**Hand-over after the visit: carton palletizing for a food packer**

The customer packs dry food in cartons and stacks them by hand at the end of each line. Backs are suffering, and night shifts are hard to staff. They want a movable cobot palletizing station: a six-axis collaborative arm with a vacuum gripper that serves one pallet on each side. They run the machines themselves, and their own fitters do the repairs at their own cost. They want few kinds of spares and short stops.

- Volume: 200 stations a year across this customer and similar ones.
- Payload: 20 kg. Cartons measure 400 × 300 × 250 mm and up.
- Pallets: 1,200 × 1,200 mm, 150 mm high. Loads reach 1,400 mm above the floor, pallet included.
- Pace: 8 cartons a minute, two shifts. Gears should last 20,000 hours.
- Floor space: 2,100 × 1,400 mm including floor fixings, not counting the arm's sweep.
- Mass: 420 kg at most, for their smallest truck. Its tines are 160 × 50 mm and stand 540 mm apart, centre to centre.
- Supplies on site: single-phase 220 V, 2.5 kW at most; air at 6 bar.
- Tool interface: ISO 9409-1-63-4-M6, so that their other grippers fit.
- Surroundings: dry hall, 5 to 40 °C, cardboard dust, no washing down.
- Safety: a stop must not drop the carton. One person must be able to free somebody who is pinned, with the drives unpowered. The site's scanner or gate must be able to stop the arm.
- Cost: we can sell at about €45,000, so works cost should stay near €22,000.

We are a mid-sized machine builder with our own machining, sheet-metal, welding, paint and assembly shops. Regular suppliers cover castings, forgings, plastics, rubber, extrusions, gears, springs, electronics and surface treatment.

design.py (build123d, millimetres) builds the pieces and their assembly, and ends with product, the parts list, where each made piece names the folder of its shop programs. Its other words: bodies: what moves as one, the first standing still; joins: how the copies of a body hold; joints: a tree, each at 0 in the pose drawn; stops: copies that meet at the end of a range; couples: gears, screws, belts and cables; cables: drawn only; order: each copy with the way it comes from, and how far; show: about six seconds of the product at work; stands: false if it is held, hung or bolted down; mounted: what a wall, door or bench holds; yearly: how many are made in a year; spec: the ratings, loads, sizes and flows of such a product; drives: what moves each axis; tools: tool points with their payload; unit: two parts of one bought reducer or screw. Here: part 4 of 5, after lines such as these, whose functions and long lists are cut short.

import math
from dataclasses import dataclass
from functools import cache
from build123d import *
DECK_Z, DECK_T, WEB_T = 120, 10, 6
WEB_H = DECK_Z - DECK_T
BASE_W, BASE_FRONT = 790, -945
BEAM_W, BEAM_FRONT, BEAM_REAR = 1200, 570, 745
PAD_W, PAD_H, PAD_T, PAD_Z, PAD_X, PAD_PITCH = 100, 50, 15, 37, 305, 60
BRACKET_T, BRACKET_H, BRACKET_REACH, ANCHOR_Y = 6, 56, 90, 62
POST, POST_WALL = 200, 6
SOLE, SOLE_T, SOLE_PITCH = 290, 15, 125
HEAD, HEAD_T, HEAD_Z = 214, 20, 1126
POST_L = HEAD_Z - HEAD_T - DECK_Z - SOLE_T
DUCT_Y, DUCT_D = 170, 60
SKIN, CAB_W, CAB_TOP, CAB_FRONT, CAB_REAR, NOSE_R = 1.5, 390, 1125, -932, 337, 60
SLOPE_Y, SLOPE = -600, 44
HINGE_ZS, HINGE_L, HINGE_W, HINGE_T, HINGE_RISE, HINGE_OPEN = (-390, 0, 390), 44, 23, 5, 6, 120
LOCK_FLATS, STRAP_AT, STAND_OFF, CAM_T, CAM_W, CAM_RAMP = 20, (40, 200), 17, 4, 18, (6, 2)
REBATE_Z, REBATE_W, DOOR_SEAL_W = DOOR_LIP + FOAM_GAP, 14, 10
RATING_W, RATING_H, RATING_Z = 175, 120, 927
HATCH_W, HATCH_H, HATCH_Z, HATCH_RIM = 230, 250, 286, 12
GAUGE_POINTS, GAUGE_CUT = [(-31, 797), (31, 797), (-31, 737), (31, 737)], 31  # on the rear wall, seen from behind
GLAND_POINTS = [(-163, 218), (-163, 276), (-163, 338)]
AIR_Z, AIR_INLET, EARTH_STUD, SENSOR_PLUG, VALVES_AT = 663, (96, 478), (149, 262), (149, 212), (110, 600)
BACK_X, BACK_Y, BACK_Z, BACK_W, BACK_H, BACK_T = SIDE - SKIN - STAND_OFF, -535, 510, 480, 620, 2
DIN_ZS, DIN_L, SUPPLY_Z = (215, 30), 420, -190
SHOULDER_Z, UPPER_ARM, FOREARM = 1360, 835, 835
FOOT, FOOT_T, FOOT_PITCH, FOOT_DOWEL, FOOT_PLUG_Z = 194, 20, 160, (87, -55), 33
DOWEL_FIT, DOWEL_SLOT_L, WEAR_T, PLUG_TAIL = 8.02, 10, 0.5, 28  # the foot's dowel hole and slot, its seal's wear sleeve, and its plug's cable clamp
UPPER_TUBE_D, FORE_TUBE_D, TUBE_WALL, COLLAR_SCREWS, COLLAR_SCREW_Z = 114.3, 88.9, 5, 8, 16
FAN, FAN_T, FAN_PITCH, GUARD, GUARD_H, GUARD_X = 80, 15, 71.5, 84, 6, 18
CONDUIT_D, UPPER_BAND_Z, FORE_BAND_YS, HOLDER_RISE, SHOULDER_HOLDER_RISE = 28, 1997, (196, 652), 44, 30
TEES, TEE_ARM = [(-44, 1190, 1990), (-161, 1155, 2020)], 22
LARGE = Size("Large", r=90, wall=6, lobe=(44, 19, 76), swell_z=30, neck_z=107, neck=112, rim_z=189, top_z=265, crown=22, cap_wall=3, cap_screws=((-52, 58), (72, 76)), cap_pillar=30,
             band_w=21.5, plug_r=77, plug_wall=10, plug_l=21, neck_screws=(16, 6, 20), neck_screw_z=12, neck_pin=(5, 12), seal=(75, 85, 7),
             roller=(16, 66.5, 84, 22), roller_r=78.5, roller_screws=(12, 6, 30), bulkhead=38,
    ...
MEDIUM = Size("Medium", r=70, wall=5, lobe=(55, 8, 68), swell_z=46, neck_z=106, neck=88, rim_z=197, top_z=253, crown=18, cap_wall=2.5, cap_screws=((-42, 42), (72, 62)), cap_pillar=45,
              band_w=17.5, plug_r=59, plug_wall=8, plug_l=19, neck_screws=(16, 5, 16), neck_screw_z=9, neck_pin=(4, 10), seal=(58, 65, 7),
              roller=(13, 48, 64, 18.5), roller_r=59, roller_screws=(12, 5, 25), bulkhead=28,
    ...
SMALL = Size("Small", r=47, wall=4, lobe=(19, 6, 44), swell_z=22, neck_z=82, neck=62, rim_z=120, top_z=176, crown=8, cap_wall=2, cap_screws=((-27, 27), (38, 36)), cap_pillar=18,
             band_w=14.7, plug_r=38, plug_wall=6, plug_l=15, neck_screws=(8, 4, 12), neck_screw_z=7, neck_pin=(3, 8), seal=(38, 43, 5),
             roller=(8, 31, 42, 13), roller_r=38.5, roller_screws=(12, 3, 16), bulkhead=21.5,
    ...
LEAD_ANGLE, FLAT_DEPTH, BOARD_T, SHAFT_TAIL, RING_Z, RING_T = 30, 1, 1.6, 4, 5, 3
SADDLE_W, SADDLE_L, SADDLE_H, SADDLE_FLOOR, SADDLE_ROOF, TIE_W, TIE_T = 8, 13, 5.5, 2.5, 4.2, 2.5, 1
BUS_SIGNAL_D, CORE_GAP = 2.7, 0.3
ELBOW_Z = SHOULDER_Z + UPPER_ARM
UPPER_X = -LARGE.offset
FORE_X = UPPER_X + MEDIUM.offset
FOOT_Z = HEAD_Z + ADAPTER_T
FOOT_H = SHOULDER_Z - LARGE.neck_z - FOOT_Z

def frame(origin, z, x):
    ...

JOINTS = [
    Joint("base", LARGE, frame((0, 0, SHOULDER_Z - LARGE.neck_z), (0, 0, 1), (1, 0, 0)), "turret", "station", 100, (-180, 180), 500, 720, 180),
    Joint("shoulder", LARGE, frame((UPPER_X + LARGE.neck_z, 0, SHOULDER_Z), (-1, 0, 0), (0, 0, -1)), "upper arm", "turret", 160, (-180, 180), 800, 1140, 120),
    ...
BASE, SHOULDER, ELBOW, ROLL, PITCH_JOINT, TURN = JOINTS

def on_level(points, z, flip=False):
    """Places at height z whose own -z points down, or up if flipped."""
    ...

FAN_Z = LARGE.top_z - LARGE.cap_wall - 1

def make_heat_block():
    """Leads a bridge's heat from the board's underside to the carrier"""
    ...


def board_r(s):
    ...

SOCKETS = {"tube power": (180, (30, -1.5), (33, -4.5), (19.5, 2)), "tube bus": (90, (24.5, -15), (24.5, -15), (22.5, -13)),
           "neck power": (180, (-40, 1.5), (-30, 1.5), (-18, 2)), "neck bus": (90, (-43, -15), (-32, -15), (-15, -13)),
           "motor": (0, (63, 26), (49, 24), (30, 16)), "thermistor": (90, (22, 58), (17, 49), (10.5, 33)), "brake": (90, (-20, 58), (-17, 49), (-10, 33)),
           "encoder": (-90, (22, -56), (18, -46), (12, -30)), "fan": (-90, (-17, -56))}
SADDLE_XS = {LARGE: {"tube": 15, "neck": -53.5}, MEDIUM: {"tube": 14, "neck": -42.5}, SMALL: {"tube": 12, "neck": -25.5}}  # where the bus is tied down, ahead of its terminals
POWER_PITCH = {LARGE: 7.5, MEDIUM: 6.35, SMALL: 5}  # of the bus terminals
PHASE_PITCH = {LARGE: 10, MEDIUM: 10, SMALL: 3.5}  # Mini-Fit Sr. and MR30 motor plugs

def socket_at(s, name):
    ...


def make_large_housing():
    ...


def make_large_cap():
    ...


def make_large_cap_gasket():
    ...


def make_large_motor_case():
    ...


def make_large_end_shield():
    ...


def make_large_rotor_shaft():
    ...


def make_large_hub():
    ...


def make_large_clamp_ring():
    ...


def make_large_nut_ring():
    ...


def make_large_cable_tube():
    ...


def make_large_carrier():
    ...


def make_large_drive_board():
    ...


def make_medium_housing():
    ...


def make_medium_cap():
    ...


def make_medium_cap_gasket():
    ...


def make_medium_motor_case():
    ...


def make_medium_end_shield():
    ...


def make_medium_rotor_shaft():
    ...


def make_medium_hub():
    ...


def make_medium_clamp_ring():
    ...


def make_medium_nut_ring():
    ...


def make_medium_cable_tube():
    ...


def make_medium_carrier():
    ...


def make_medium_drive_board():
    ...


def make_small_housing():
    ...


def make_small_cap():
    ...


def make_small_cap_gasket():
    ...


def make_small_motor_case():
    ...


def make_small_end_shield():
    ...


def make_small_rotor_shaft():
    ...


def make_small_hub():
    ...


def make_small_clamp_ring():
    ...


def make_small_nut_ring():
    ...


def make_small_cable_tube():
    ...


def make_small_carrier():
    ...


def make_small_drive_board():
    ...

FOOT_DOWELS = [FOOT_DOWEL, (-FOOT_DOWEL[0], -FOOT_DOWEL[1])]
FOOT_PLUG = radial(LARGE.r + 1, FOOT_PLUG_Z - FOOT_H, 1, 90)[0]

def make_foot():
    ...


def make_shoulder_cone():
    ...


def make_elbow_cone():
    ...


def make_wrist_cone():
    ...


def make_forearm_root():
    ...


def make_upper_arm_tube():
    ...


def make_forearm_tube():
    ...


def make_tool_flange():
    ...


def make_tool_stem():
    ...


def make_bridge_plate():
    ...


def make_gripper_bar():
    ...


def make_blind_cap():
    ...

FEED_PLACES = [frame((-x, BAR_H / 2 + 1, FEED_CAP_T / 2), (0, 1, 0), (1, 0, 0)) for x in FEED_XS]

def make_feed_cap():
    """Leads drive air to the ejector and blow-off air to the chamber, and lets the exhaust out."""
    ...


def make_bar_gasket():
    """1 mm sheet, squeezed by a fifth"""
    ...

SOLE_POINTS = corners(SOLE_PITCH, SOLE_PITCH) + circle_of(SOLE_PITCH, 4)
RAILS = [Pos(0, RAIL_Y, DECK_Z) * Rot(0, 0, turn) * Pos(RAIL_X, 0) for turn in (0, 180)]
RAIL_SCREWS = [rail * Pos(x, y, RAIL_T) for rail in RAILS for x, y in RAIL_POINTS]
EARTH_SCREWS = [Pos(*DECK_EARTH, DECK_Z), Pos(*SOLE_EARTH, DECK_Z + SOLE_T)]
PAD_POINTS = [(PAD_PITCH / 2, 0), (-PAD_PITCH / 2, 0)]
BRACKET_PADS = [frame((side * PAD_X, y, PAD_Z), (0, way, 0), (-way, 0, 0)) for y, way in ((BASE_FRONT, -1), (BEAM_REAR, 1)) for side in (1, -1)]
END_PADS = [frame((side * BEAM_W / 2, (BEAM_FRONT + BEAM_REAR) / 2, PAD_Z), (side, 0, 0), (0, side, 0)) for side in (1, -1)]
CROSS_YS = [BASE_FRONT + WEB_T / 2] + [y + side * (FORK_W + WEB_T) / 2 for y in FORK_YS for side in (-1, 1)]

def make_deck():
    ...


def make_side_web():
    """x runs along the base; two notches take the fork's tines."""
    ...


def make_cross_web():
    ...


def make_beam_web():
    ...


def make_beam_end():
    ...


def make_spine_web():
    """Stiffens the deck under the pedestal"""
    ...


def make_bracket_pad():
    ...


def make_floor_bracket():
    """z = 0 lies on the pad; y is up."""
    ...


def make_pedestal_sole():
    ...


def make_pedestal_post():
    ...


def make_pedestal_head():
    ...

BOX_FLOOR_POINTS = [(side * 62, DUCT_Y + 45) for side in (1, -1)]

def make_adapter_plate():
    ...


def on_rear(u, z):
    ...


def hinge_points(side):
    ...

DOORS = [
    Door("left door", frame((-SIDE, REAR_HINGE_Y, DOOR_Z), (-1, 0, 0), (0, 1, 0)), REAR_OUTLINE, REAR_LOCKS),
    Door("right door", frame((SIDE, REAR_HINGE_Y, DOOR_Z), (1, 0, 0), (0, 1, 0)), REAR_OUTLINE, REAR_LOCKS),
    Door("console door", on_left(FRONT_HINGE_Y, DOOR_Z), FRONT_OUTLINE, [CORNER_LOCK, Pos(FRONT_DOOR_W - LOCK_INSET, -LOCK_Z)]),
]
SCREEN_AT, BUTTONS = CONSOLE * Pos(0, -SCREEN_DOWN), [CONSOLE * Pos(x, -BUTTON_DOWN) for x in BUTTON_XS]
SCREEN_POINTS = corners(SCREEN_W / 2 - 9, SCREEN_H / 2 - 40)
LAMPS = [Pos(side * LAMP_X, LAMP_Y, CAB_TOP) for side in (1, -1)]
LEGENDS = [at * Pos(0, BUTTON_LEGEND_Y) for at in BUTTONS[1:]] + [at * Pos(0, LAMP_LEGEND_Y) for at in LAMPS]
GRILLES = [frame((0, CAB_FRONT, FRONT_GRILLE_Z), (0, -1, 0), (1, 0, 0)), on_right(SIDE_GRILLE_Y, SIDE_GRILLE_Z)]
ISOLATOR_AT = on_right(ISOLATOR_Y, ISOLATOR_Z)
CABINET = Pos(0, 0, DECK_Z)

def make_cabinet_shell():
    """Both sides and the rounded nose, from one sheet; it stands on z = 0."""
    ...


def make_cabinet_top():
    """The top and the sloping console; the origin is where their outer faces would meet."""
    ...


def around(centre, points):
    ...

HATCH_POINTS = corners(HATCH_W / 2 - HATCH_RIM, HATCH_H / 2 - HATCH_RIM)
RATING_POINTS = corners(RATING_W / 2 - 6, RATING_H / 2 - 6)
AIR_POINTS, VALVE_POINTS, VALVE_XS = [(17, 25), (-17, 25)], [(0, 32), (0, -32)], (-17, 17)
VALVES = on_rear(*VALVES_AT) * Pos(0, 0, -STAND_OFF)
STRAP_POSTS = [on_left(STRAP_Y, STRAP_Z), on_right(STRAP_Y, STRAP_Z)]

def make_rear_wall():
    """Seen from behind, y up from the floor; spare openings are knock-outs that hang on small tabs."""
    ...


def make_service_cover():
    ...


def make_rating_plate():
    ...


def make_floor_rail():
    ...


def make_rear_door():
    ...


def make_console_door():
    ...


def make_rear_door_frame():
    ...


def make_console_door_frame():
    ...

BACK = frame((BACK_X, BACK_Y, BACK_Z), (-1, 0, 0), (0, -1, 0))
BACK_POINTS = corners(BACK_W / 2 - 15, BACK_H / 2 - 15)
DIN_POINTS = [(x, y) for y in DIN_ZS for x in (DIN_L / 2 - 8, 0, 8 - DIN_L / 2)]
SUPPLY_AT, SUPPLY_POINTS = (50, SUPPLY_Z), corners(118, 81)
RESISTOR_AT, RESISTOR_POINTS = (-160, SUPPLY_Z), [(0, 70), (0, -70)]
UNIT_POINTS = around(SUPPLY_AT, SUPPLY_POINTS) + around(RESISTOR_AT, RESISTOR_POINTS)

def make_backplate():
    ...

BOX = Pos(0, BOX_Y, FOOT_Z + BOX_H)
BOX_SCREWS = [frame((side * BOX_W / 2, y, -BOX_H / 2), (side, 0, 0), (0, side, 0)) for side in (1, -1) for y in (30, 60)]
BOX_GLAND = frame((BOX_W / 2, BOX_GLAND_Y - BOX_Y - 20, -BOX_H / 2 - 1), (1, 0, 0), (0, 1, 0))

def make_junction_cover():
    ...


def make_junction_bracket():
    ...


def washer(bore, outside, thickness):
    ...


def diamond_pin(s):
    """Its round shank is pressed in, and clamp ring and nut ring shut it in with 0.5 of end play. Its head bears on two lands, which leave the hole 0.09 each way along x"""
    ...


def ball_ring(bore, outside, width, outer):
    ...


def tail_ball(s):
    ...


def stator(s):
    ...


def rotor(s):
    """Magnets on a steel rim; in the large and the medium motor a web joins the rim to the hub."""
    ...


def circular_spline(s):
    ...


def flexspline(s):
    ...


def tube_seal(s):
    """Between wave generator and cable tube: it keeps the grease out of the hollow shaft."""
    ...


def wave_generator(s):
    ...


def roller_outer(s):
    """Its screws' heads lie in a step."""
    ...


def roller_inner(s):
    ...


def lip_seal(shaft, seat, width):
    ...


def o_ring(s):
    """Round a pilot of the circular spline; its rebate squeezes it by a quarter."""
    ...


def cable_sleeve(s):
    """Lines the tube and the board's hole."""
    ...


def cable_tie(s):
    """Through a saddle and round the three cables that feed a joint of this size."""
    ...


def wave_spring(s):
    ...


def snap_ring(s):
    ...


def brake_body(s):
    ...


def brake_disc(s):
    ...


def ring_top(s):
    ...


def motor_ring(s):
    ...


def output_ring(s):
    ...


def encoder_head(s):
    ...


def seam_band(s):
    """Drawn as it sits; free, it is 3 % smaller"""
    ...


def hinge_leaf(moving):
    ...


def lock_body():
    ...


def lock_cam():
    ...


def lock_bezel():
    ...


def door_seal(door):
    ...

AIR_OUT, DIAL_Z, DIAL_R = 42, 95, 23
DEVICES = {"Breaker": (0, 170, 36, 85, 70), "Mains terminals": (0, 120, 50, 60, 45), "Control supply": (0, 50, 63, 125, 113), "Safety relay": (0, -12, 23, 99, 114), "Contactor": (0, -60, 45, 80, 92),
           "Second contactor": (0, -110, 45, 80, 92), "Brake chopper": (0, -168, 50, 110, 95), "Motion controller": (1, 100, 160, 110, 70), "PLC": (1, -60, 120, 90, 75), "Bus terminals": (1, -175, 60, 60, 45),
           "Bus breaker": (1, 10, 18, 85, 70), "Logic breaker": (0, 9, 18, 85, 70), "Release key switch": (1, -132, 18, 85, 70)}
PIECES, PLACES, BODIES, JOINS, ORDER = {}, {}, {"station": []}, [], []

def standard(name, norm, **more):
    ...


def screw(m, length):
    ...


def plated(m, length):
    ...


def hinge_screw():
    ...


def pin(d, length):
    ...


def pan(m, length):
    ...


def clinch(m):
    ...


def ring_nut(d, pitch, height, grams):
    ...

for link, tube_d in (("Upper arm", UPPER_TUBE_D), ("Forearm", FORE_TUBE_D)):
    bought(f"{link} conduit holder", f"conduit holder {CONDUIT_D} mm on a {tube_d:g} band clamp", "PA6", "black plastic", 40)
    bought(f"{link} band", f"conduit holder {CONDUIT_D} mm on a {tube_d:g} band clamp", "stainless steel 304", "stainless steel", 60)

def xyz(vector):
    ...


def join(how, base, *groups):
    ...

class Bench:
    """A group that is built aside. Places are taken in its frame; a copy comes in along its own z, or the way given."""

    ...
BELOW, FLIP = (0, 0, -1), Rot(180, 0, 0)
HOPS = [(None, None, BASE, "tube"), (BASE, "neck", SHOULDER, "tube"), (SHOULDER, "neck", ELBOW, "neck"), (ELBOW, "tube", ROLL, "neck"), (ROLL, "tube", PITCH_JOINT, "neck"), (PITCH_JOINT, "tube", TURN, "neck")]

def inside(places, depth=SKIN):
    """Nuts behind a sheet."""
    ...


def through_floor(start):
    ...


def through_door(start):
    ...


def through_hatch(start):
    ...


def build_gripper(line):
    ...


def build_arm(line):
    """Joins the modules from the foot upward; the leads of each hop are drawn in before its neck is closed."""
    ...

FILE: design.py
def build_base(line):
    lengthwise = lambda x: frame((x - WEB_T / 2, 0, 0), (1, 0, 0), (0, 1, 0))
    crosswise = lambda y: frame((0, y + WEB_T / 2, 0), (0, -1, 0), (1, 0, 0))
    deck, = line.put("Deck", [Pos(0, 0, WEB_H)])
    for name, places in (("Side web", [lengthwise(side * (BASE_W - WEB_T) / 2) for side in (1, -1)]), ("Cross web", [crosswise(y) for y in CROSS_YS]),
                         ("Beam web", [crosswise(BEAM_FRONT + WEB_T / 2), crosswise(BEAM_REAR - WEB_T / 2)]), ("Beam end", [lengthwise(side * (BEAM_W - WEB_T) / 2) for side in (1, -1)]),
                         ("Spine web", [lengthwise(side * (POST - POST_WALL) / 2) for side in (1, -1)])):
        join("weld", deck, line.put(name, places, (0, -1, 0), 130))
    pads = line.put("Bracket pad", BRACKET_PADS + END_PADS)
    for k, web in enumerate(("Cross web-1", "Cross web-1", "Beam web-2", "Beam web-2", "Beam end-1", "Beam end-2")):
        join("weld", web, pads[k:k + 1])
    line.put("Floor bracket", [pad * Pos(0, 0, PAD_T) for pad in BRACKET_PADS])
    seats = [pad * place for pad in BRACKET_PADS for place in on_level(PAD_POINTS, PAD_T + BRACKET_T)]
    line.put(standard("Washer M12", "ISO7089 M12"), seats)
    line.put(plated(12, 20), [seat * Pos(0, 0, 2.5) for seat in seats])

    pedestal = Bench("pedestal", CABINET)
    post, = pedestal.put("Pedestal post", [Pos(0, 0, SOLE_T)])
    join("weld", post, pedestal.put("Pedestal sole", way=BELOW), pedestal.put("Pedestal head", [Pos(0, 0, SOLE_T + POST_L)]))
    line.take(pedestal, travel=50)
    line.put(screw(10, 25), on_level(SOLE_POINTS, DECK_Z + SOLE_T))
    line.put(screw(6, 12), EARTH_SCREWS)

def build_backplate():
    board = Bench("backplate", BACK * Pos(0, 0, BACK_T))
    sheet, = board.put("Backplate", [Pos(0, 0, -BACK_T)])
    join("press", sheet, board.put(clinch(4), inside(on_level(DIN_POINTS, 0), BACK_T), travel=30))
    rails = board.put("DIN rail", [Pos(0, y) for y in DIN_ZS])
    board.put(pan(4, 6), on_level(DIN_POINTS, 1))
    for name, (rail, x, *_) in DEVICES.items():
        join("snap", rails[rail], board.put(name, [Pos(x, DIN_ZS[rail])]))
    board.put("Drive supply", [Pos(*SUPPLY_AT)])
    board.put("Braking resistor", [Pos(*RESISTOR_AT)])
    board.put(screw(4, 8), on_level(UNIT_POINTS, -BACK_T, flip=True))
    return board


def build_door(door):
    leaf = Bench(door.name, door.at, door.name)
    sheet, = leaf.put(door.piece)
    join("weld", sheet, leaf.put("Weld stand-off", inside([Pos(*STRAP_AT)])))
    leaf.put(screw(6, 12), inside([Pos(*STRAP_AT)], SKIN + STAND_OFF))
    join("snap", sheet, leaf.put("Door pull", [door.pull]))
    join("press", sheet, leaf.put(clinch(5), inside(on_level(hinge_points(1), 0)), travel=30))
    for hinge in door.hinges:
        leaf.unit(["Moving hinge leaf", ("Fixed hinge leaf", "station")], hinge)
    leaf.put(hinge_screw(), on_level(hinge_points(1), HINGE_T))
    return leaf


def hang_door(line, door):
    line.take(build_door(door), travel=100)
    line.put(hinge_screw(), [door.at * place for place in on_level(hinge_points(-1), HINGE_T)])
    for k, lock in enumerate(door.locks):
        line.unit([("Lock body", door.name), ("Lock cam", f"{door.name} lock {k + 1}")], door.at * lock, BELOW, 40, via=through_hatch)
        line.put("Lock bezel", [door.at * lock], body=door.name)


def build_cabinet():
    box, rear = Bench("cabinet"), lambda points: [on_rear(*point) for point in points]
    shell, = box.put("Cabinet shell", [CABINET])
    wall, = box.put("Rear wall", rear([(0, 0)]))
    frames = [box.put(f"{door.piece} frame", [door.at], BELOW, 60, via=lambda start: [(0, None, None), (None, None, 2 * CAB_TOP)])[0] for door in DOORS]
    join("weld", shell, [wall], frames, box.put("Floor rail", RAILS, BELOW), box.put("Weld stand-off", [BACK * place for place in on_level(BACK_POINTS, -STAND_OFF)] + inside(STRAP_POSTS), via=through_floor))
    join("weld", wall, box.put("Weld stand-off", inside(rear(around(VALVES_AT, VALVE_POINTS))), via=through_floor))
    top, = box.put("Cabinet top", [Pos(0, SLOPE_Y, CAB_TOP)])
    join("weld", top, [shell, wall])
    join("press", wall, box.put(clinch(4), inside(rear(around((0, HATCH_Z), HATCH_POINTS))), travel=30, via=through_floor))
    join("press", shell, box.put(clinch(5), inside([door.at * place for door in DOORS for place in on_level(hinge_points(-1), 0)]), travel=30, via=through_floor))

    for door, rebate in zip(DOORS, frames):
        join("glue", rebate, box.put(f"{door.piece} seal", [door.at * Pos(0, 0, -REBATE_Z)]))
    box.put(screw(6, 12), inside(STRAP_POSTS, SKIN + STAND_OFF), via=through_floor)

    panel, glass = box.unit(["Touchscreen", ("Screen glass", None, Pos(0, 0, 4.5))], SCREEN_AT)
    join("glue", panel, [glass])
    box.put(standard("Nut M4", "ISO4032 M4"), inside([SCREEN_AT * Pos(x, y) for x, y in SCREEN_POINTS]), travel=70, via=through_floor)
    box.put("Stop collar", BUTTONS[:1])
    box.put("Stop button", BUTTONS[:1])
    box.put("Stop contacts", BUTTONS[:1], BELOW, 70, via=through_floor)
    box.put("Release socket", BUTTONS[1:])
    join("glue", top, box.put("Legend plate", LEGENDS))
    for lamp in LAMPS:
        box.unit(["Lamp base", "Lamp dome"], lamp)
    box.put(ring_nut(22, 1, 4, 6.5), inside(BUTTONS[1:] + LAMPS), travel=60, via=through_floor)
    box.unit(["Isolator plate", "Isolator knob"], ISOLATOR_AT)
    box.put("Isolator contacts", [ISOLATOR_AT], BELOW, 30, via=lambda start: [(None, -500, None), *through_floor(start)])
    join("snap", shell, box.put("Outlet grille", GRILLES[:1]), box.unit(["Fan grille", ("Cabinet fan", None, Pos(0, 0, 4) * FLIP)], GRILLES[1])[:1])

    join("snap", wall, box.put("Pressure switch", rear(GAUGE_POINTS[:1])))
    box.unit(["Regulator", "Gauge dial", "Filter bowl", "Slide valve", "Air coupling"], on_rear(0, AIR_Z))
    box.put(screw(4, 8), inside(rear(around((0, AIR_Z), AIR_POINTS))), travel=60, via=through_floor)
    box.put("Valve block", [VALVES], BELOW, via=through_floor)
    box.put(screw(6, 30), inside([VALVES * Pos(*point) for point in VALVE_POINTS], SKIN + 22), via=through_floor)
    for name, point in (("Air inlet", AIR_INLET), ("Mains gland", GLAND_POINTS[0]), ("Sensor socket", SENSOR_PLUG)):
        box.put(name, rear([point]))
    box.put(ring_nut(20, 1.5, 4, 6), inside(rear([AIR_INLET, GLAND_POINTS[0]])), travel=20, via=through_floor)
    box.put(ring_nut(12, 1, 3, 2), inside(rear([SENSOR_PLUG])), travel=40, via=through_floor)
    box.put(screw(6, 12), inside(rear([EARTH_STUD])), travel=40, via=through_floor)
    box.put(standard("Nut M6", "ISO4032 M6"), rear([EARTH_STUD]))
    box.put("Rating plate", rear([(0, RATING_Z)]))
    box.put(standard("Tapping screw 2.9x6.5", "TAPPING 2.9x6.5"), [place * Pos(0, 0, 0.8) for place in rear(around((0, RATING_Z), RATING_POINTS))])
    box.take(build_backplate(), travel=550)
    box.put(screw(6, 12), [BACK * place for place in on_level(BACK_POINTS, BACK_T)], travel=500)
    return box


def build_station():
    line = Bench("station")
    build_base(line)
    line.take(build_cabinet(), travel=1100)
    line.put(screw(8, 12), RAIL_SCREWS, travel=90, via=through_door)
    join("snap", *line.put("Adapter plate", [Pos(0, 0, HEAD_Z)]), line.put("Duct bush", [Pos(0, DUCT_Y, FOOT_Z)]))
    join("press", "Pedestal head-1", line.put(pin(8, 40), on_level(FOOT_DOWELS, HEAD_Z - 12)))
    build_arm(line)
    feeds = build_gripper(line)
    bracket = Bench("junction bracket", BOX)
    join("press", *bracket.put("Junction bracket"), bracket.put(clinch(4), inside(BOX_SCREWS, SKIN + 2), travel=30))
    line.take(bracket, travel=100)
    line.put(screw(5, 10), on_level(BOX_FLOOR_POINTS, FOOT_Z + 2))
    cover = Bench("junction box", BOX)
    cover.put("Junction cover")
    cover.put("Conduit elbow", [BOX_GLAND])
    cover.put(ring_nut(25, 1.5, 4, 7.5), inside([BOX_GLAND]), travel=30, via=lambda start: [(None, None, FOOT_Z - 60)])
    line.take(cover, travel=60)
    line.put(pan(4, 8), [BOX * place for place in BOX_SCREWS])
    for door in DOORS:
        hang_door(line, door)
    line.put("Service cover", [on_rear(0, HATCH_Z)])
    line.put(pan(4, 8), [on_rear(*point) * Pos(0, 0, SKIN) for point in around((0, HATCH_Z), HATCH_POINTS)])
    ORDER.extend(line.steps)
    return feeds


FEED_CAPS = build_station()


# ================================================================ cables and hoses
RED, DARK, BLUE, GREY, EARTH, ORANGE_WIRE = "#c8261e rubber", "black rubber", "#2457c5 rubber", "grey rubber", "#7fb22a rubber", "#e8780f rubber"
BEND, SIGNAL_D, HOSE_D, MAIN_HOSE_D = 3.3, 2.4, 6, 8  # a bend's radius, in diameters
LANES = (315, 120, -62)  # on the backplate: over, between and under the rails


def spot(at, x=0, y=0, z=0):
    return (at * Pos(x, y, z)).position


def lead(d, finish, way):
    """A cable along straight runs with round corners; way: (body, point) at its ends and corners."""
    runs = [(b - a).normalized() for (_, a), (_, b) in zip(way, way[1:])]
    through = [(*way[0], runs[0])]
    for (body, corner), before, after in zip(way[1:], runs, runs[1:]):
        reach = BEND * d * math.tan(math.radians(before.get_angle(after)) / 2)
        through += [(body, corner - before * reach, before), (body, corner + after * reach, after)][:1 + (reach > 0.3)]
    through.append((*way[-1], runs[-1]))
    return {"d": d, "finish": finish, "through": [[body, xyz(point), xyz(run)] for body, point, run in through]}


def hose(d, finish, *way):
    """One that hangs in curves; way: (body, point, direction)."""
    return {"d": d, "finish": finish, "through": [[body, xyz(point), xyz(Vector(run).normalized())] for body, point, run in way]}


def plug_z(s):
    return s.board_z + BOARD_T + s.wire_d + 3.5


def poles(j, side):
    """Where plus and minus enter a terminal, in pitches from its middle. The medium board's tube terminal has a third pole, behind a fuse, for the wrist."""
    return {(ELBOW, "tube"): (1, 0), (ROLL, "tube"): (-1, 0)}.get((j, side), (0.5, -0.5))


def bus_way(j, side, core, d):
    """From a drive board over its saddle and out through the joint's tube or neck, and the lane that the core keeps there. d: the power wires' diameter."""
    s = j.size
    (x, y), (plus, minus) = socket_at(s, f"{side} power"), poles(j, side)
    cores = {"plus": (x, y + plus * POWER_PITCH[s], d), "minus": (x, y + minus * POWER_PITCH[s], d), "signal": (*socket_at(s, f"{side} bus"), BUS_SIGNAL_D)}
    x, y, own = cores[core]
    lane = sum(math.copysign(other + CORE_GAP, y - beside) for _, beside, other in cores.values() if beside != y) / 2
    z, gap, past_case = s.board_z + BOARD_T + SADDLE_H + own / 2, (board_r(s) + s.r - s.wall) / 2, max(s.case_r, s.spline[2]) + s.wire_d / 2 + 2.5
    stops = [(x, y, z - 4), (x, lane, z)] if core == "signal" else [(x, y, z), (SADDLE_XS[s][side] + SADDLE_W / 2, lane, z)]
    stops += [(0, lane, z)] if side == "tube" else [(-gap, lane, z), (-past_case, lane, s.neck_z)]
    return [(j.carrier, spot(j.at, *stop)) for stop in stops], lane


def bus():
    """Plus, minus and a five-core cable (ENABLE A, CAN pair, LOGIC, ENABLE B), all of torsion-rated fine strands, from the foot's plug through every joint.

    The power wires are drawn in with bare ferrules, 4 across at most; the five-core's latching plug, 10 x 6.5 x 2, goes through the sleeves end on."""
    for before, leaves, j, enters in HOPS:
        d = j.size.wire_d
        for core, size, finish in (("plus", d, RED), ("minus", d, DARK), ("signal", BUS_SIGNAL_D, BLUE)):
            end, lane = bus_way(j, enters, core, d)
            start = bus_way(before, leaves, core, d)[0] if before else [("station", spot(BASE.at * FOOT_PLUG, 0, lane, -PLUG_TAIL)), ("station", spot(BASE.at, 0, lane, FOOT_PLUG_Z - FOOT_H))]
            yield lead(size, finish, start + end[::-1])


def joint_leads(j):
    """Three phases, two thermistor wires, two brake wires and the encoder's cable: out of the unit, up past the board's edge, and straight in to their sockets."""
    s = j.size
    for name, d, finishes, pitch, angle, start, z, rise, ahead in (
            ("motor", s.phase_d, (RED, ORANGE_WIRE, DARK), PHASE_PITCH[s], LEAD_ANGLE, s.stator[1] - 3, s.lead_z, s.case_r + BEND * s.phase_d + 3, 8 * s.phase_d),
            ("thermistor", 0.8, (BLUE, BLUE), 2.5, LEAD_ANGLE, s.stator[1] - 3, s.lead_z + s.phase_d / 2 + 0.5, s.case_r + 8, board_r(s) / 7 + 4),
            ("brake", 1.2, (GREY, GREY), 1.25, 107, s.brake[2], s.brake_z + 5, board_r(s) + 3, board_r(s) / 7 + 2),
            ("encoder", SIGNAL_D, (DARK,), 0, -68, s.nose_r + 15, ring_top(s) + 1.3, board_r(s) + 4, board_r(s) / 7 + 5)):
        mouth = j.at * Pos(*socket_at(s, name), plug_z(s)) * Rot(0, 0, SOCKETS[name][0])
        for k, finish in enumerate(finishes):
            side = k - (len(finishes) - 1) / 2
            way = [spot(j.at * Rot(0, 0, angle), r, side * d, z) for r in (start, rise)] + [spot(mouth, x, side * pitch) for x in (ahead, 0)]
            yield lead(d, finish, [(j.carrier, point) for point in way])
    for side, finish in ((0.7, RED), (-0.7, DARK)) if s is LARGE else ():
        x, y = socket_at(s, "fan")
        stops = [(-FAN / 2, FAN_Z - FAN_T + 3), (y - 9, FAN_Z - FAN_T + 3), (y - 9, plug_z(s) - 4), (y, plug_z(s) - 4)]
        yield lead(1.2, finish, [(j.carrier, spot(j.at, x + side, *stop)) for stop in stops])


def on_board(x, y, z):
    return spot(BACK, x, y, BACK_T + z)


def terminal(name, end, dx, lane, depth):
    """From a device's upper (1) or lower (-1) terminals to a lane along the backplate."""
    rail, x, _, h, _ = DEVICES[name]
    return [on_board(x + dx, DIN_ZS[rail] + end * h / 2, depth), on_board(x + dx, lane, depth)]


def wire(d, finish, *points):
    return lead(d, finish, [("station", Vector(point)) for point in points])


def link(d, finish, a, b, lane, depth):
    return wire(d, finish, *terminal(*a, lane, depth), *terminal(*b, lane, depth)[::-1])


def cabinet_wiring():
    (top, mid, low), supply_top = LANES, SUPPLY_Z + 89
    gland, plug_end = on_rear(*GLAND_POINTS[0]), spot(BASE.at * FOOT_PLUG, z=36)
    yield wire(10, DARK, (-290, 0, DECK_Z + 5), (-290, 400, DECK_Z + 5), (-150, 450, DECK_Z + 5), (40, 450, 175), spot(gland, z=95), spot(gland, z=-90), (149, 100, gland.position.Z - 4), on_board(225, -296, 25), on_board(225, mid, 25), *terminal("Mains terminals", -1, 10, mid, 25)[::-1])
    stud = on_rear(*EARTH_STUD)
    yield wire(4, EARTH, *terminal("Mains terminals", -1, -15, mid - 18, 15), on_board(208, mid - 18, 15), on_board(208, -310, 15), (120, -200, 200), (120, 200, 200), spot(stud, z=-70), spot(stud, z=-SKIN - 6))
    for name, dx, side in (("Mains terminals", 0, 1), ("Breaker", 0, -1)):
        entry = spot(ISOLATOR_AT, side * 12, -25, -35)
        yield wire(8, GREY, *terminal(name, 1, dx, top + 30 - 15 * side, 20), (entry.X, entry.Y, BACK_Z + top + 30 - 15 * side), entry)
    yield link(5, GREY, ("Breaker", -1, -9), ("Control supply", -1, 20), mid + 10, 40)
    yield wire(8, GREY, *terminal("Breaker", -1, 9, mid, 40), on_board(200, 70, 40), on_board(200, low + 10, 40), on_board(175, low - 10, 40), on_board(175, supply_top, 40))
    yield wire(5, RED, on_board(DEVICES["Bus breaker"][1], supply_top, 30), terminal("Bus breaker", -1, 0, low, 30)[0])
    yield link(5, RED, ("Bus breaker", 1, 0), ("Contactor", -1, 0), mid, 30)
    yield wire(5, DARK, on_board(-10, supply_top, 20), on_board(-10, low, 20), *terminal("Bus terminals", -1, 18, low, 20)[::-1])
    yield link(5, RED, ("Contactor", 1, -8), ("Second contactor", 1, 8), top - 20, 30)
    yield link(5, RED, ("Second contactor", -1, 0), ("Bus terminals", 1, 18), mid, 22)
    yield link(5, GREY, ("Bus terminals", 1, -22), ("Brake chopper", -1, 17), mid, 15)
    yield wire(5, GREY, *terminal("Brake chopper", -1, -10, mid + 12, 26), on_board(-220, mid + 12, 26), on_board(-220, low - 15, 26), on_board(RESISTOR_AT[0], low - 15, 26), on_board(RESISTOR_AT[0], SUPPLY_Z + 82.5, 26))
    yield wire(11, DARK, *terminal("Bus terminals", -1, -12, low + 15, 20), (140, DUCT_Y, BACK_Z + low + 15), (140, DUCT_Y, 900), (-3, DUCT_Y, 1020), (-3, DUCT_Y, plug_end.Z), plug_end - Vector(3, 0, 0))
    yield wire(4, BLUE, *terminal("Motion controller", 1, -60, mid - 15, 46), (125, DUCT_Y - 15, BACK_Z + mid - 15), (125, DUCT_Y - 15, 890), (7, DUCT_Y - 15, 1000), (7, DUCT_Y - 15, plug_end.Z), plug_end + Vector(7, 0, 0))
    for k, name in enumerate(("Motion controller", "PLC")):
        yield link(4, BLUE, ("Control supply", -1, -10 * k), (name, 1, 30), mid + 10 - 15 * k, 48)
    yield link(4, BLUE, ("Control supply", -1, -22), ("Safety relay", -1, 0), mid + 15, 60)
    for k, name in enumerate(("Contactor", "Second contactor")):
        yield link(3, ORANGE_WIRE, ("Release key switch", 1, 6 - 4 * k), (name, -1, 7), mid - 8 + 8 * k, 37 + 4 * k)
    yield link(4, GREY, ("Motion controller", -1, -60), ("PLC", -1, 50), low + 15, 42)
    screen = lambda x: [spot(SCREEN_AT, x, 0, -100), spot(SCREEN_AT, x, 0, -45)]
    yield wire(4, BLUE, *terminal("Control supply", 1, 15, top + 20, 60), *screen(100))
    yield wire(5, GREY, *terminal("Motion controller", 1, 45, mid - 10, 44), on_board(145, mid - 10, 140), on_board(145, top, 140), *screen(30))
    yield wire(3, DARK, *terminal("Control supply", 1, -15, top + 20, 50), spot(GRILLES[1], 50, -110, -60), spot(GRILLES[1], 50, -30, -60), spot(GRILLES[1], 50, -30, -21))
    yield wire(4, "#f2c418 rubber", *terminal("Safety relay", 1, 7, top, 75), on_board(-5, top, 230), spot(BUTTONS[0], z=-110), spot(BUTTONS[0], z=-SKIN - 44))
    release, x = BUTTONS[1], DEVICES["Release key switch"][1] - 2
    yield wire(3, GREY, *terminal("Release key switch", 1, -2, mid - 25, 44), on_board(x, mid - 25, 151), on_board(215, mid, 151), spot(release, z=-70), spot(release, z=-34))
    for k, lamp in enumerate(LAMPS):
        yield wire(3, GREY, *terminal("PLC", 1, -12 - 8 * k, mid - 20, 48), on_board(-72 - 8 * k, mid - 20, 125), on_board(-72 - 8 * k, top + 60, 125), spot(lamp, z=-110), spot(lamp, z=-22))
    for k, (at, x, y, z) in enumerate((*[(VALVES, x, -55, -SKIN - 55) for x in VALVE_XS], (on_rear(*GAUGE_POINTS[0]), 0, 5, -30), (on_rear(*SENSOR_PLUG), 0, -2.2, -10))):
        end = spot(at, x, y, z)
        yield wire(4, GREY, *terminal("PLC", -1, -10 * k, low + 25 - 6 * k, 48), (126.5, 205 + 6 * k, BACK_Z + low + 25 - 6 * k), (end.X, 205 + 6 * k, end.Z), end)


def safety_wiring():
    """LOGIC and both ENABLE channels on their way to the arm, and what the safety relay watches and reports."""
    top, mid, low = LANES
    plug_end, guard = spot(BASE.at * FOOT_PLUG, z=36) + Vector(3, 0, 8), spot(on_rear(*SENSOR_PLUG), 0, 2.2, -10)
    yield wire(3, RED, terminal("Bus breaker", 1, -1, mid, 15)[0], terminal("Logic breaker", -1, 0, mid, 15)[0])
    yield link(3, RED, ("Logic breaker", 1, 0), ("Safety relay", 1, -6), top - 30, 20)
    yield link(4, ORANGE_WIRE, ("Safety relay", -1, -6), ("Release key switch", 1, 4), mid + 20, 10)
    yield link(4, ORANGE_WIRE, ("Release key switch", 1, -5), ("Bus terminals", 1, 5), mid - 22, 30)
    cut_out = RESISTOR_AT[0] - 18
    yield wire(3, "#f2c418 rubber", *terminal("Safety relay", -1, 2, mid + 6, 8), on_board(-228, mid + 6, 8), on_board(-228, low - 22, 8), on_board(cut_out, low - 22, 8), on_board(cut_out, SUPPLY_Z + 82.5, 8))
    yield wire(4, ORANGE_WIRE, *terminal("Bus terminals", -1, 3, low + 5, 28), (132, DUCT_Y - 22, BACK_Z + low + 5), (132, DUCT_Y - 22, 880), (3, DUCT_Y - 22, 990), (3, DUCT_Y - 22, plug_end.Z), plug_end)
    yield link(3, BLUE, ("Safety relay", -1, 7), ("Motion controller", 1, -20), mid + 5, 36)
    yield link(3, BLUE, ("Safety relay", -1, -7), ("Contactor", -1, 14), mid + 25, 50)
    yield link(3, BLUE, ("Contactor", -1, -14), ("Second contactor", -1, 14), mid + 25, 50)
    yield wire(4, "#f2c418 rubber", *terminal("Safety relay", -1, -3, mid - 3, 70), (104.5, 235, BACK_Z + mid - 3), (guard.X, 235, guard.Z), guard)


def earth_straps():
    """To both supplies' minus, from the shell's stud to deck and pedestal, and from the shell to each door, with a loop for its swing."""
    yield link(4, EARTH, ("Mains terminals", -1, -8), ("Bus terminals", 1, -8), LANES[1] - 26, 8)
    yield link(4, EARTH, ("Mains terminals", -1, -21), ("Control supply", -1, 10), LANES[1] + 10, 8)
    for side, bolt in zip((1, -1), EARTH_SCREWS):
        stud = on_rear(*EARTH_STUD) * Pos(2.2 * side, -3.6, -SKIN - 6)
        yield wire(4, EARTH, spot(stud), spot(stud, z=-30), spot(bolt, z=45), spot(bolt, z=6))
    for door, post in zip(DOORS, (0, 1, 0)):
        a, b = (spot(at, z=-SKIN - STAND_OFF - 3) for at in (STRAP_POSTS[post], door.at * Pos(*STRAP_AT)))
        inward = -door.at.z_axis.direction
        yield hose(4, EARTH, ("station", a, inward), ("station", (a + b) / 2 + 45 * inward, b - a), (door.name, b, -inward))


def air_lines():
    inlet, elbow, air = on_rear(*AIR_INLET), BOX * BOX_GLAND, "#f2562e rubber"
    yield hose(10, air, ("station", spot(on_rear(0, AIR_Z), 47, 0, AIR_OUT), (-1, 0, 0)), ("station", spot(on_rear(128, 575), z=70), (0, 0.15, -1)),
               ("station", spot(inlet, 6, 10, 55), (0.2, -1, -0.6)), ("station", spot(inlet, z=16), (0, -1, 0)), ("station", spot(inlet, z=-5), (0, -1, 0)))
    yield wire(MAIN_HOSE_D, air, spot(inlet, z=-5), spot(inlet, z=-80), spot(VALVES, -90, 0, -13), spot(VALVES, -30, 0, -13))
    tap, gauge = spot(VALVES, VALVE_XS[1], 40, -SKIN - 30), spot(on_rear(*GAUGE_POINTS[0]), 0, -7, -30)
    yield wire(4, BLUE, tap, tap + Vector(0, 0, 80), gauge - Vector(0, 50, 0), gauge)
    for k, (x, finish) in enumerate(zip(VALVE_XS, (RED, BLUE))):
        port, y = spot(VALVES, x, 40, -SKIN - 45), elbow.position.Y + 4.2 * (1 - 2 * k)
        yield wire(MAIN_HOSE_D, finish, port, (port.X, port.Y, 900), (13 + 4 * k, DUCT_Y + 14 - 14 * k, 1040), (13 + 4 * k, DUCT_Y + 14 - 14 * k, elbow.position.Z), (62, y, elbow.position.Z), (elbow.position.X + 8, y, elbow.position.Z))

    arm_y, fore_z = -UPPER_TUBE_D / 2 - 1 - HOLDER_RISE, ELBOW_Z + FORE_TUBE_D / 2 + 1 + HOLDER_RISE
    shoulder_y, mouth, drop = -LARGE.r - 2 - SHOULDER_HOLDER_RISE, Vector(79, 1050, 2106), (0.15, 0.55, -0.8)
    yield hose(CONDUIT_D, "black plastic",
               ("station", spot(elbow, 0, 0, 21), (0, -1, 0)), ("station", spot(elbow, -70, 0, 21), (0, -1, 0)), ("station", (122, -60, 1172), (0, -1, 0.15)), ("station", (92, -318, 1229), (-0.45, -1, 0)),
               ("station", (-60, -452, 1192), (-1, -0.2, -0.35)), ("upper arm", (-215, -380, 1150), (-0.2, 1, -0.1)), ("upper arm", (UPPER_X, -190, 1215), (0, 0.75, 0.7)),
               ("upper arm", (UPPER_X, shoulder_y, SHOULDER_Z - 20), (0, 0, 1)), ("upper arm", (UPPER_X, shoulder_y, SHOULDER_Z + 20), (0, 0, 1)),
               ("upper arm", (UPPER_X, arm_y, UPPER_BAND_Z - 20), (0, 0, 1)), ("upper arm", (UPPER_X, arm_y, UPPER_BAND_Z + 20), (0, 0, 1)), ("upper arm", (-282, -158, 2235), (0, -0.15, 1)),
               ("elbow link", (-150, -128, 2383), (0.9, 0.55, 0.1)), ("elbow link", (-45, 40, 2328), (0.25, 1, -0.45)),
               *[("forearm", (FORE_X, y + step, fore_z), (0, 1, 0)) for y in FORE_BAND_YS for step in (-15, 15)], ("forearm", (25, 880, 2258), (0.33, 1, -0.35)), ("forearm", mouth, drop))
    for k, (finish, tee) in enumerate(zip((RED, BLUE), map(Vector, TEES))):
        port = lambda *way: [("tool", tee + Vector(way) * reach, way) for reach in (10, TEE_ARM + 3)]
        yield hose(MAIN_HOSE_D, finish, ("forearm", mouth + Vector(4.2 - 8.4 * k, 0, 0), drop), ("forearm", (58 - 22 * k, 1140 - 18 * k, 2005 + 15 * k), (-0.6, 0.7, -0.4)),
                   *[(body, point, (-1, 0, 0)) for body, point, _ in port(1, 0, 0)[::-1]])
        for feed, way in zip(FEED_CAPS, (port(0, -1, 0), [*port(-1, 0, 0), ("tool", tee + Vector(-85 + 20 * k, -55, -5), (k - 1, -1, -0.2))])):
            top = spot(feed * FEED_PLACES[k], z=18)
            yield hose(HOSE_D, finish, *way, ("tool", top + Vector(0, 35, 60), (0, -1, -0.7)), ("tool", top, (0, 0, -1)))


CABLES = [*bus(), *[cable for j in JOINTS for cable in joint_leads(j)], *cabinet_wiring(), *safety_wiring(), *earth_straps(), *air_lines()]

if __name__ == "__main__":
    assembly = Compound(children=[
        *[at * make_large_housing() for at in PLACES["Large housing"]],  # Large housing
        *[at * make_large_cap() for at in PLACES["Large cap"]],  # Large cap
        *[at * make_large_cap_gasket() for at in PLACES["Large cap gasket"]],  # Large cap gasket
        *[at * make_large_clamp_ring() for at in PLACES["Large clamp ring"]],  # Large clamp ring
        *[at * make_large_motor_case() for at in PLACES["Large motor case"]],  # Large motor case
        *[at * make_large_end_shield() for at in PLACES["Large end shield"]],  # Large end shield
        *[at * make_large_cable_tube() for at in PLACES["Large cable tube"]],  # Large cable tube
        *[at * make_large_hub() for at in PLACES["Large hub"]],  # Large hub
        *[at * make_large_carrier() for at in PLACES["Large carrier"]],  # Large carrier
        *[at * make_large_rotor_shaft() for at in PLACES["Large rotor shaft"]],  # Large rotor shaft
        *[at * make_large_nut_ring() for at in PLACES["Large nut ring"]],  # Large nut ring
        *[at * make_large_drive_board() for at in PLACES["Large drive board"]],  # Large drive board
        *[at * make_medium_housing() for at in PLACES["Medium housing"]],  # Medium housing
        *[at * make_medium_cap() for at in PLACES["Medium cap"]],  # Medium cap
        *[at * make_medium_cap_gasket() for at in PLACES["Medium cap gasket"]],  # Medium cap gasket
        *[at * make_medium_clamp_ring() for at in PLACES["Medium clamp ring"]],  # Medium clamp ring
        *[at * make_medium_motor_case() for at in PLACES["Medium motor case"]],  # Medium motor case
        *[at * make_medium_end_shield() for at in PLACES["Medium end shield"]],  # Medium end shield
        *[at * make_medium_cable_tube() for at in PLACES["Medium cable tube"]],  # Medium cable tube
        *[at * make_medium_hub() for at in PLACES["Medium hub"]],  # Medium hub
        *[at * make_medium_carrier() for at in PLACES["Medium carrier"]],  # Medium carrier
        *[at * make_medium_rotor_shaft() for at in PLACES["Medium rotor shaft"]],  # Medium rotor shaft
        *[at * make_medium_nut_ring() for at in PLACES["Medium nut ring"]],  # Medium nut ring
        *[at * make_medium_drive_board() for at in PLACES["Medium drive board"]],  # Medium drive board
        *[at * make_small_housing() for at in PLACES["Small housing"]],  # Small housing
        *[at * make_small_cap() for at in PLACES["Small cap"]],  # Small cap
        *[at * make_small_cap_gasket() for at in PLACES["Small cap gasket"]],  # Small cap gasket
        *[at * make_small_clamp_ring() for at in PLACES["Small clamp ring"]],  # Small clamp ring
        *[at * make_small_motor_case() for at in PLACES["Small motor case"]],  # Small motor case
        *[at * make_small_end_shield() for at in PLACES["Small end shield"]],  # Small end shield
        *[at * make_small_cable_tube() for at in PLACES["Small cable tube"]],  # Small cable tube
        *[at * make_small_hub() for at in PLACES["Small hub"]],  # Small hub
        *[at * make_small_carrier() for at in PLACES["Small carrier"]],  # Small carrier
        *[at * make_small_rotor_shaft() for at in PLACES["Small rotor shaft"]],  # Small rotor shaft
        *[at * make_small_nut_ring() for at in PLACES["Small nut ring"]],  # Small nut ring
        *[at * make_small_drive_board() for at in PLACES["Small drive board"]],  # Small drive board
        *[at * make_heat_block() for at in PLACES["Heat block"]],  # Heat block
        *[at * make_foot() for at in PLACES["Foot"]],  # Foot
        *[at * make_shoulder_cone() for at in PLACES["Shoulder cone"]],  # Shoulder cone
        *[at * make_elbow_cone() for at in PLACES["Elbow cone"]],  # Elbow cone
        *[at * make_wrist_cone() for at in PLACES["Wrist cone"]],  # Wrist cone
        *[at * make_forearm_root() for at in PLACES["Forearm root"]],  # Forearm root
        *[at * make_upper_arm_tube() for at in PLACES["Upper arm tube"]],  # Upper arm tube
        *[at * make_forearm_tube() for at in PLACES["Forearm tube"]],  # Forearm tube
        *[at * make_tool_flange() for at in PLACES["Tool flange"]],  # Tool flange
        *[at * make_tool_stem() for at in PLACES["Tool stem"]],  # Tool stem
        *[at * make_bridge_plate() for at in PLACES["Bridge plate"]],  # Bridge plate
        *[at * make_gripper_bar() for at in PLACES["Gripper bar"]],  # Gripper bar
        *[at * make_blind_cap() for at in PLACES["Blind cap"]],  # Blind cap
        *[at * make_feed_cap() for at in PLACES["Feed cap"]],  # Feed cap
        *[at * make_bar_gasket() for at in PLACES["Bar gasket"]],  # Bar gasket
        *[at * make_deck() for at in PLACES["Deck"]],  # Deck
        *[at * make_side_web() for at in PLACES["Side web"]],  # Side web
        *[at * make_cross_web() for at in PLACES["Cross web"]],  # Cross web
        *[at * make_beam_web() for at in PLACES["Beam web"]],  # Beam web
        *[at * make_beam_end() for at in PLACES["Beam end"]],  # Beam end
        *[at * make_spine_web() for at in PLACES["Spine web"]],  # Spine web
        *[at * make_bracket_pad() for at in PLACES["Bracket pad"]],  # Bracket pad
        *[at * make_pedestal_sole() for at in PLACES["Pedestal sole"]],  # Pedestal sole
        *[at * make_pedestal_post() for at in PLACES["Pedestal post"]],  # Pedestal post
        *[at * make_pedestal_head() for at in PLACES["Pedestal head"]],  # Pedestal head
        *[at * make_adapter_plate() for at in PLACES["Adapter plate"]],  # Adapter plate
        *[at * make_floor_bracket() for at in PLACES["Floor bracket"]],  # Floor bracket
        *[at * make_cabinet_shell() for at in PLACES["Cabinet shell"]],  # Cabinet shell
        *[at * make_cabinet_top() for at in PLACES["Cabinet top"]],  # Cabinet top
        *[at * make_rear_wall() for at in PLACES["Rear wall"]],  # Rear wall
        *[at * make_floor_rail() for at in PLACES["Floor rail"]],  # Floor rail
        *[at * make_rear_door_frame() for at in PLACES["Rear door frame"]],  # Rear door frame

        *[at * make_console_door_frame() for at in PLACES["Console door frame"]],  # Console door frame
        *[at * make_rear_door() for at in PLACES["Rear door"]],  # Rear door
        *[at * make_console_door() for at in PLACES["Console door"]],  # Console door
        *[at * make_service_cover() for at in PLACES["Service cover"]],  # Service cover
        *[at * make_junction_cover() for at in PLACES["Junction cover"]],  # Junction cover
        *[at * make_junction_bracket() for at in PLACES["Junction bracket"]],  # Junction bracket
        *[at * make_backplate() for at in PLACES["Backplate"]],  # Backplate
        *[at * make_rating_plate() for at in PLACES["Rating plate"]],  # Rating plate
        *[at * stator(LARGE) for at in PLACES["Large stator"]],  # Large stator
        *[at * rotor(LARGE) for at in PLACES["Large rotor"]],  # Large rotor
        *[at * circular_spline(LARGE) for at in PLACES["Large circular spline 160"]],  # Large circular spline 160
        *[at * flexspline(LARGE) for at in PLACES["Large flexspline 160"]],  # Large flexspline 160
        *[at * wave_generator(LARGE) for at in PLACES["Large wave generator 160"]],  # Large wave generator 160
        *[at * lip_seal(*tube_seal(LARGE)) for at in PLACES["Large tube seal 160"]],  # Large tube seal 160
        *[at * circular_spline(LARGE) for at in PLACES["Large circular spline 100"]],  # Large circular spline 100
        *[at * flexspline(LARGE) for at in PLACES["Large flexspline 100"]],  # Large flexspline 100
        *[at * wave_generator(LARGE) for at in PLACES["Large wave generator 100"]],  # Large wave generator 100
        *[at * lip_seal(*tube_seal(LARGE)) for at in PLACES["Large tube seal 100"]],  # Large tube seal 100
        *[at * roller_outer(LARGE) for at in PLACES["Large roller outer ring"]],  # Large roller outer ring
        *[at * roller_inner(LARGE) for at in PLACES["Large roller inner ring"]],  # Large roller inner ring
        *[at * ball_ring(*LARGE.ball, False) for at in PLACES["Large rotor bearing inner"]],  # Large rotor bearing inner
        *[at * ball_ring(*LARGE.ball, True) for at in PLACES["Large rotor bearing outer"]],  # Large rotor bearing outer
        *[at * ball_ring(*tail_ball(LARGE), False) for at in PLACES["Large tail bearing inner"]],  # Large tail bearing inner
        *[at * ball_ring(*tail_ball(LARGE), True) for at in PLACES["Large tail bearing outer"]],  # Large tail bearing outer
        *[at * diamond_pin(LARGE) for at in PLACES["Large diamond pin"]],  # Large diamond pin
        *[at * wave_spring(LARGE) for at in PLACES["Large wave spring"]],  # Large wave spring
        *[at * snap_ring(LARGE) for at in PLACES["Large snap ring"]],  # Large snap ring
        *[at * lip_seal(LARGE.ball[0], *LARGE.lip_seal) for at in PLACES["Large shaft seal"]],  # Large shaft seal
        *[at * lip_seal(*LARGE.seal) for at in PLACES["Large output seal"]],  # Large output seal
        *[at * o_ring(LARGE) for at in PLACES["Large O-ring"]],  # Large O-ring
        *[at * washer(*LARGE.ring_washer) for at in PLACES["Large sealing washer"]],  # Large sealing washer
        *[at * brake_body(LARGE) for at in PLACES["Large brake"]],  # Large brake
        *[at * brake_disc(LARGE) for at in PLACES["Large brake disc"]],  # Large brake disc
        *[at * encoder_head(LARGE) for at in PLACES["Large encoder head"]],  # Large encoder head
        *[at * motor_ring(LARGE) for at in PLACES["Large motor encoder ring"]],  # Large motor encoder ring
        *[at * output_ring(LARGE) for at in PLACES["Large output encoder ring"]],  # Large output encoder ring
        *[at * cable_sleeve(LARGE) for at in PLACES["Large cable sleeve"]],  # Large cable sleeve
        *[at * cable_tie(LARGE) for at in PLACES["Large cable tie"]],  # Large cable tie
        *[at * seam_band(LARGE) for at in PLACES["Large seam band"]],  # Large seam band
        *[at * stator(MEDIUM) for at in PLACES["Medium stator"]],  # Medium stator
        *[at * rotor(MEDIUM) for at in PLACES["Medium rotor"]],  # Medium rotor
        *[at * circular_spline(MEDIUM) for at in PLACES["Medium circular spline 120"]],  # Medium circular spline 120
        *[at * flexspline(MEDIUM) for at in PLACES["Medium flexspline 120"]],  # Medium flexspline 120
        *[at * wave_generator(MEDIUM) for at in PLACES["Medium wave generator 120"]],  # Medium wave generator 120
        *[at * lip_seal(*tube_seal(MEDIUM)) for at in PLACES["Medium tube seal 120"]],  # Medium tube seal 120
        *[at * circular_spline(MEDIUM) for at in PLACES["Medium circular spline 100"]],  # Medium circular spline 100
        *[at * flexspline(MEDIUM) for at in PLACES["Medium flexspline 100"]],  # Medium flexspline 100
        *[at * wave_generator(MEDIUM) for at in PLACES["Medium wave generator 100"]],  # Medium wave generator 100
        *[at * lip_seal(*tube_seal(MEDIUM)) for at in PLACES["Medium tube seal 100"]],  # Medium tube seal 100
        *[at * roller_outer(MEDIUM) for at in PLACES["Medium roller outer ring"]],  # Medium roller outer ring
        *[at * roller_inner(MEDIUM) for at in PLACES["Medium roller inner ring"]],  # Medium roller inner ring
        *[at * ball_ring(*MEDIUM.ball, False) for at in PLACES["Medium rotor bearing inner"]],  # Medium rotor bearing inner
        *[at * ball_ring(*MEDIUM.ball, True) for at in PLACES["Medium rotor bearing outer"]],  # Medium rotor bearing outer
        *[at * ball_ring(*tail_ball(MEDIUM), False) for at in PLACES["Medium tail bearing inner"]],  # Medium tail bearing inner
        *[at * ball_ring(*tail_ball(MEDIUM), True) for at in PLACES["Medium tail bearing outer"]],  # Medium tail bearing outer
        *[at * diamond_pin(MEDIUM) for at in PLACES["Medium diamond pin"]],  # Medium diamond pin
        *[at * wave_spring(MEDIUM) for at in PLACES["Medium wave spring"]],  # Medium wave spring
        *[at * snap_ring(MEDIUM) for at in PLACES["Medium snap ring"]],  # Medium snap ring
        *[at * lip_seal(MEDIUM.ball[0], *MEDIUM.lip_seal) for at in PLACES["Medium shaft seal"]],  # Medium shaft seal
        *[at * lip_seal(*MEDIUM.seal) for at in PLACES["Medium output seal"]],  # Medium output seal
        *[at * o_ring(MEDIUM) for at in PLACES["Medium O-ring"]],  # Medium O-ring
        *[at * washer(*MEDIUM.ring_washer) for at in PLACES["Medium sealing washer"]],  # Medium sealing washer
        *[at * brake_body(MEDIUM) for at in PLACES["Medium brake"]],  # Medium brake
        *[at * brake_disc(MEDIUM) for at in PLACES["Medium brake disc"]],  # Medium brake disc
        *[at * encoder_head(MEDIUM) for at in PLACES["Medium encoder head"]],  # Medium encoder head
        *[at * motor_ring(MEDIUM) for at in PLACES["Medium motor encoder ring"]],  # Medium motor encoder ring
        *[at * output_ring(MEDIUM) for at in PLACES["Medium output encoder ring"]],  # Medium output encoder ring
        *[at * cable_sleeve(MEDIUM) for at in PLACES["Medium cable sleeve"]],  # Medium cable sleeve
        *[at * cable_tie(MEDIUM) for at in PLACES["Medium cable tie"]],  # Medium cable tie
        *[at * seam_band(MEDIUM) for at in PLACES["Medium seam band"]],  # Medium seam band
        *[at * stator(SMALL) for at in PLACES["Small stator"]],  # Small stator
        *[at * rotor(SMALL) for at in PLACES["Small rotor"]],  # Small rotor
        *[at * circular_spline(SMALL) for at in PLACES["Small circular spline 100"]],  # Small circular spline 100
        *[at * flexspline(SMALL) for at in PLACES["Small flexspline 100"]],  # Small flexspline 100
        *[at * wave_generator(SMALL) for at in PLACES["Small wave generator 100"]],  # Small wave generator 100
        *[at * lip_seal(*tube_seal(SMALL)) for at in PLACES["Small tube seal 100"]],  # Small tube seal 100
        *[at * roller_outer(SMALL) for at in PLACES["Small roller outer ring"]],  # Small roller outer ring
        *[at * roller_inner(SMALL) for at in PLACES["Small roller inner ring"]],  # Small roller inner ring
        *[at * ball_ring(*SMALL.ball, False) for at in PLACES["Small rotor bearing inner"]],  # Small rotor bearing inner
        *[at * ball_ring(*SMALL.ball, True) for at in PLACES["Small rotor bearing outer"]],  # Small rotor bearing outer
        *[at * ball_ring(*tail_ball(SMALL), False) for at in PLACES["Small tail bearing inner"]],  # Small tail bearing inner
        *[at * ball_ring(*tail_ball(SMALL), True) for at in PLACES["Small tail bearing outer"]],  # Small tail bearing outer
        *[at * diamond_pin(SMALL) for at in PLACES["Small diamond pin"]],  # Small diamond pin
        *[at * wave_spring(SMALL) for at in PLACES["Small wave spring"]],  # Small wave spring
        *[at * snap_ring(SMALL) for at in PLACES["Small snap ring"]],  # Small snap ring
        *[at * lip_seal(SMALL.ball[0], *SMALL.lip_seal) for at in PLACES["Small shaft seal"]],  # Small shaft seal
        *[at * lip_seal(*SMALL.seal) for at in PLACES["Small output seal"]],  # Small output seal
        *[at * o_ring(SMALL) for at in PLACES["Small O-ring"]],  # Small O-ring
        *[at * washer(*SMALL.ring_washer) for at in PLACES["Small sealing washer"]],  # Small sealing washer
        *[at * brake_body(SMALL) for at in PLACES["Small brake"]],  # Small brake
        *[at * brake_disc(SMALL) for at in PLACES["Small brake disc"]],  # Small brake disc
        *[at * encoder_head(SMALL) for at in PLACES["Small encoder head"]],  # Small encoder head
        *[at * motor_ring(SMALL) for at in PLACES["Small motor encoder ring"]],  # Small motor encoder ring
        *[at * output_ring(SMALL) for at in PLACES["Small output encoder ring"]],  # Small output encoder ring
        *[at * cable_sleeve(SMALL) for at in PLACES["Small cable sleeve"]],  # Small cable sleeve
        *[at * cable_tie(SMALL) for at in PLACES["Small cable tie"]],  # Small cable tie
        *[at * seam_band(SMALL) for at in PLACES["Small seam band"]],  # Small seam band
        *[at * hinge_leaf(False) for at in PLACES["Fixed hinge leaf"]],  # Fixed hinge leaf
        *[at * hinge_leaf(True) for at in PLACES["Moving hinge leaf"]],  # Moving hinge leaf
        *[at * lock_body() for at in PLACES["Lock body"]],  # Lock body
        *[at * lock_cam() for at in PLACES["Lock cam"]],  # Lock cam
        *[at * lock_bezel() for at in PLACES["Lock bezel"]],  # Lock bezel
        *[at * door_seal(DOORS[0]) for at in PLACES["Rear door seal"]],  # Rear door seal
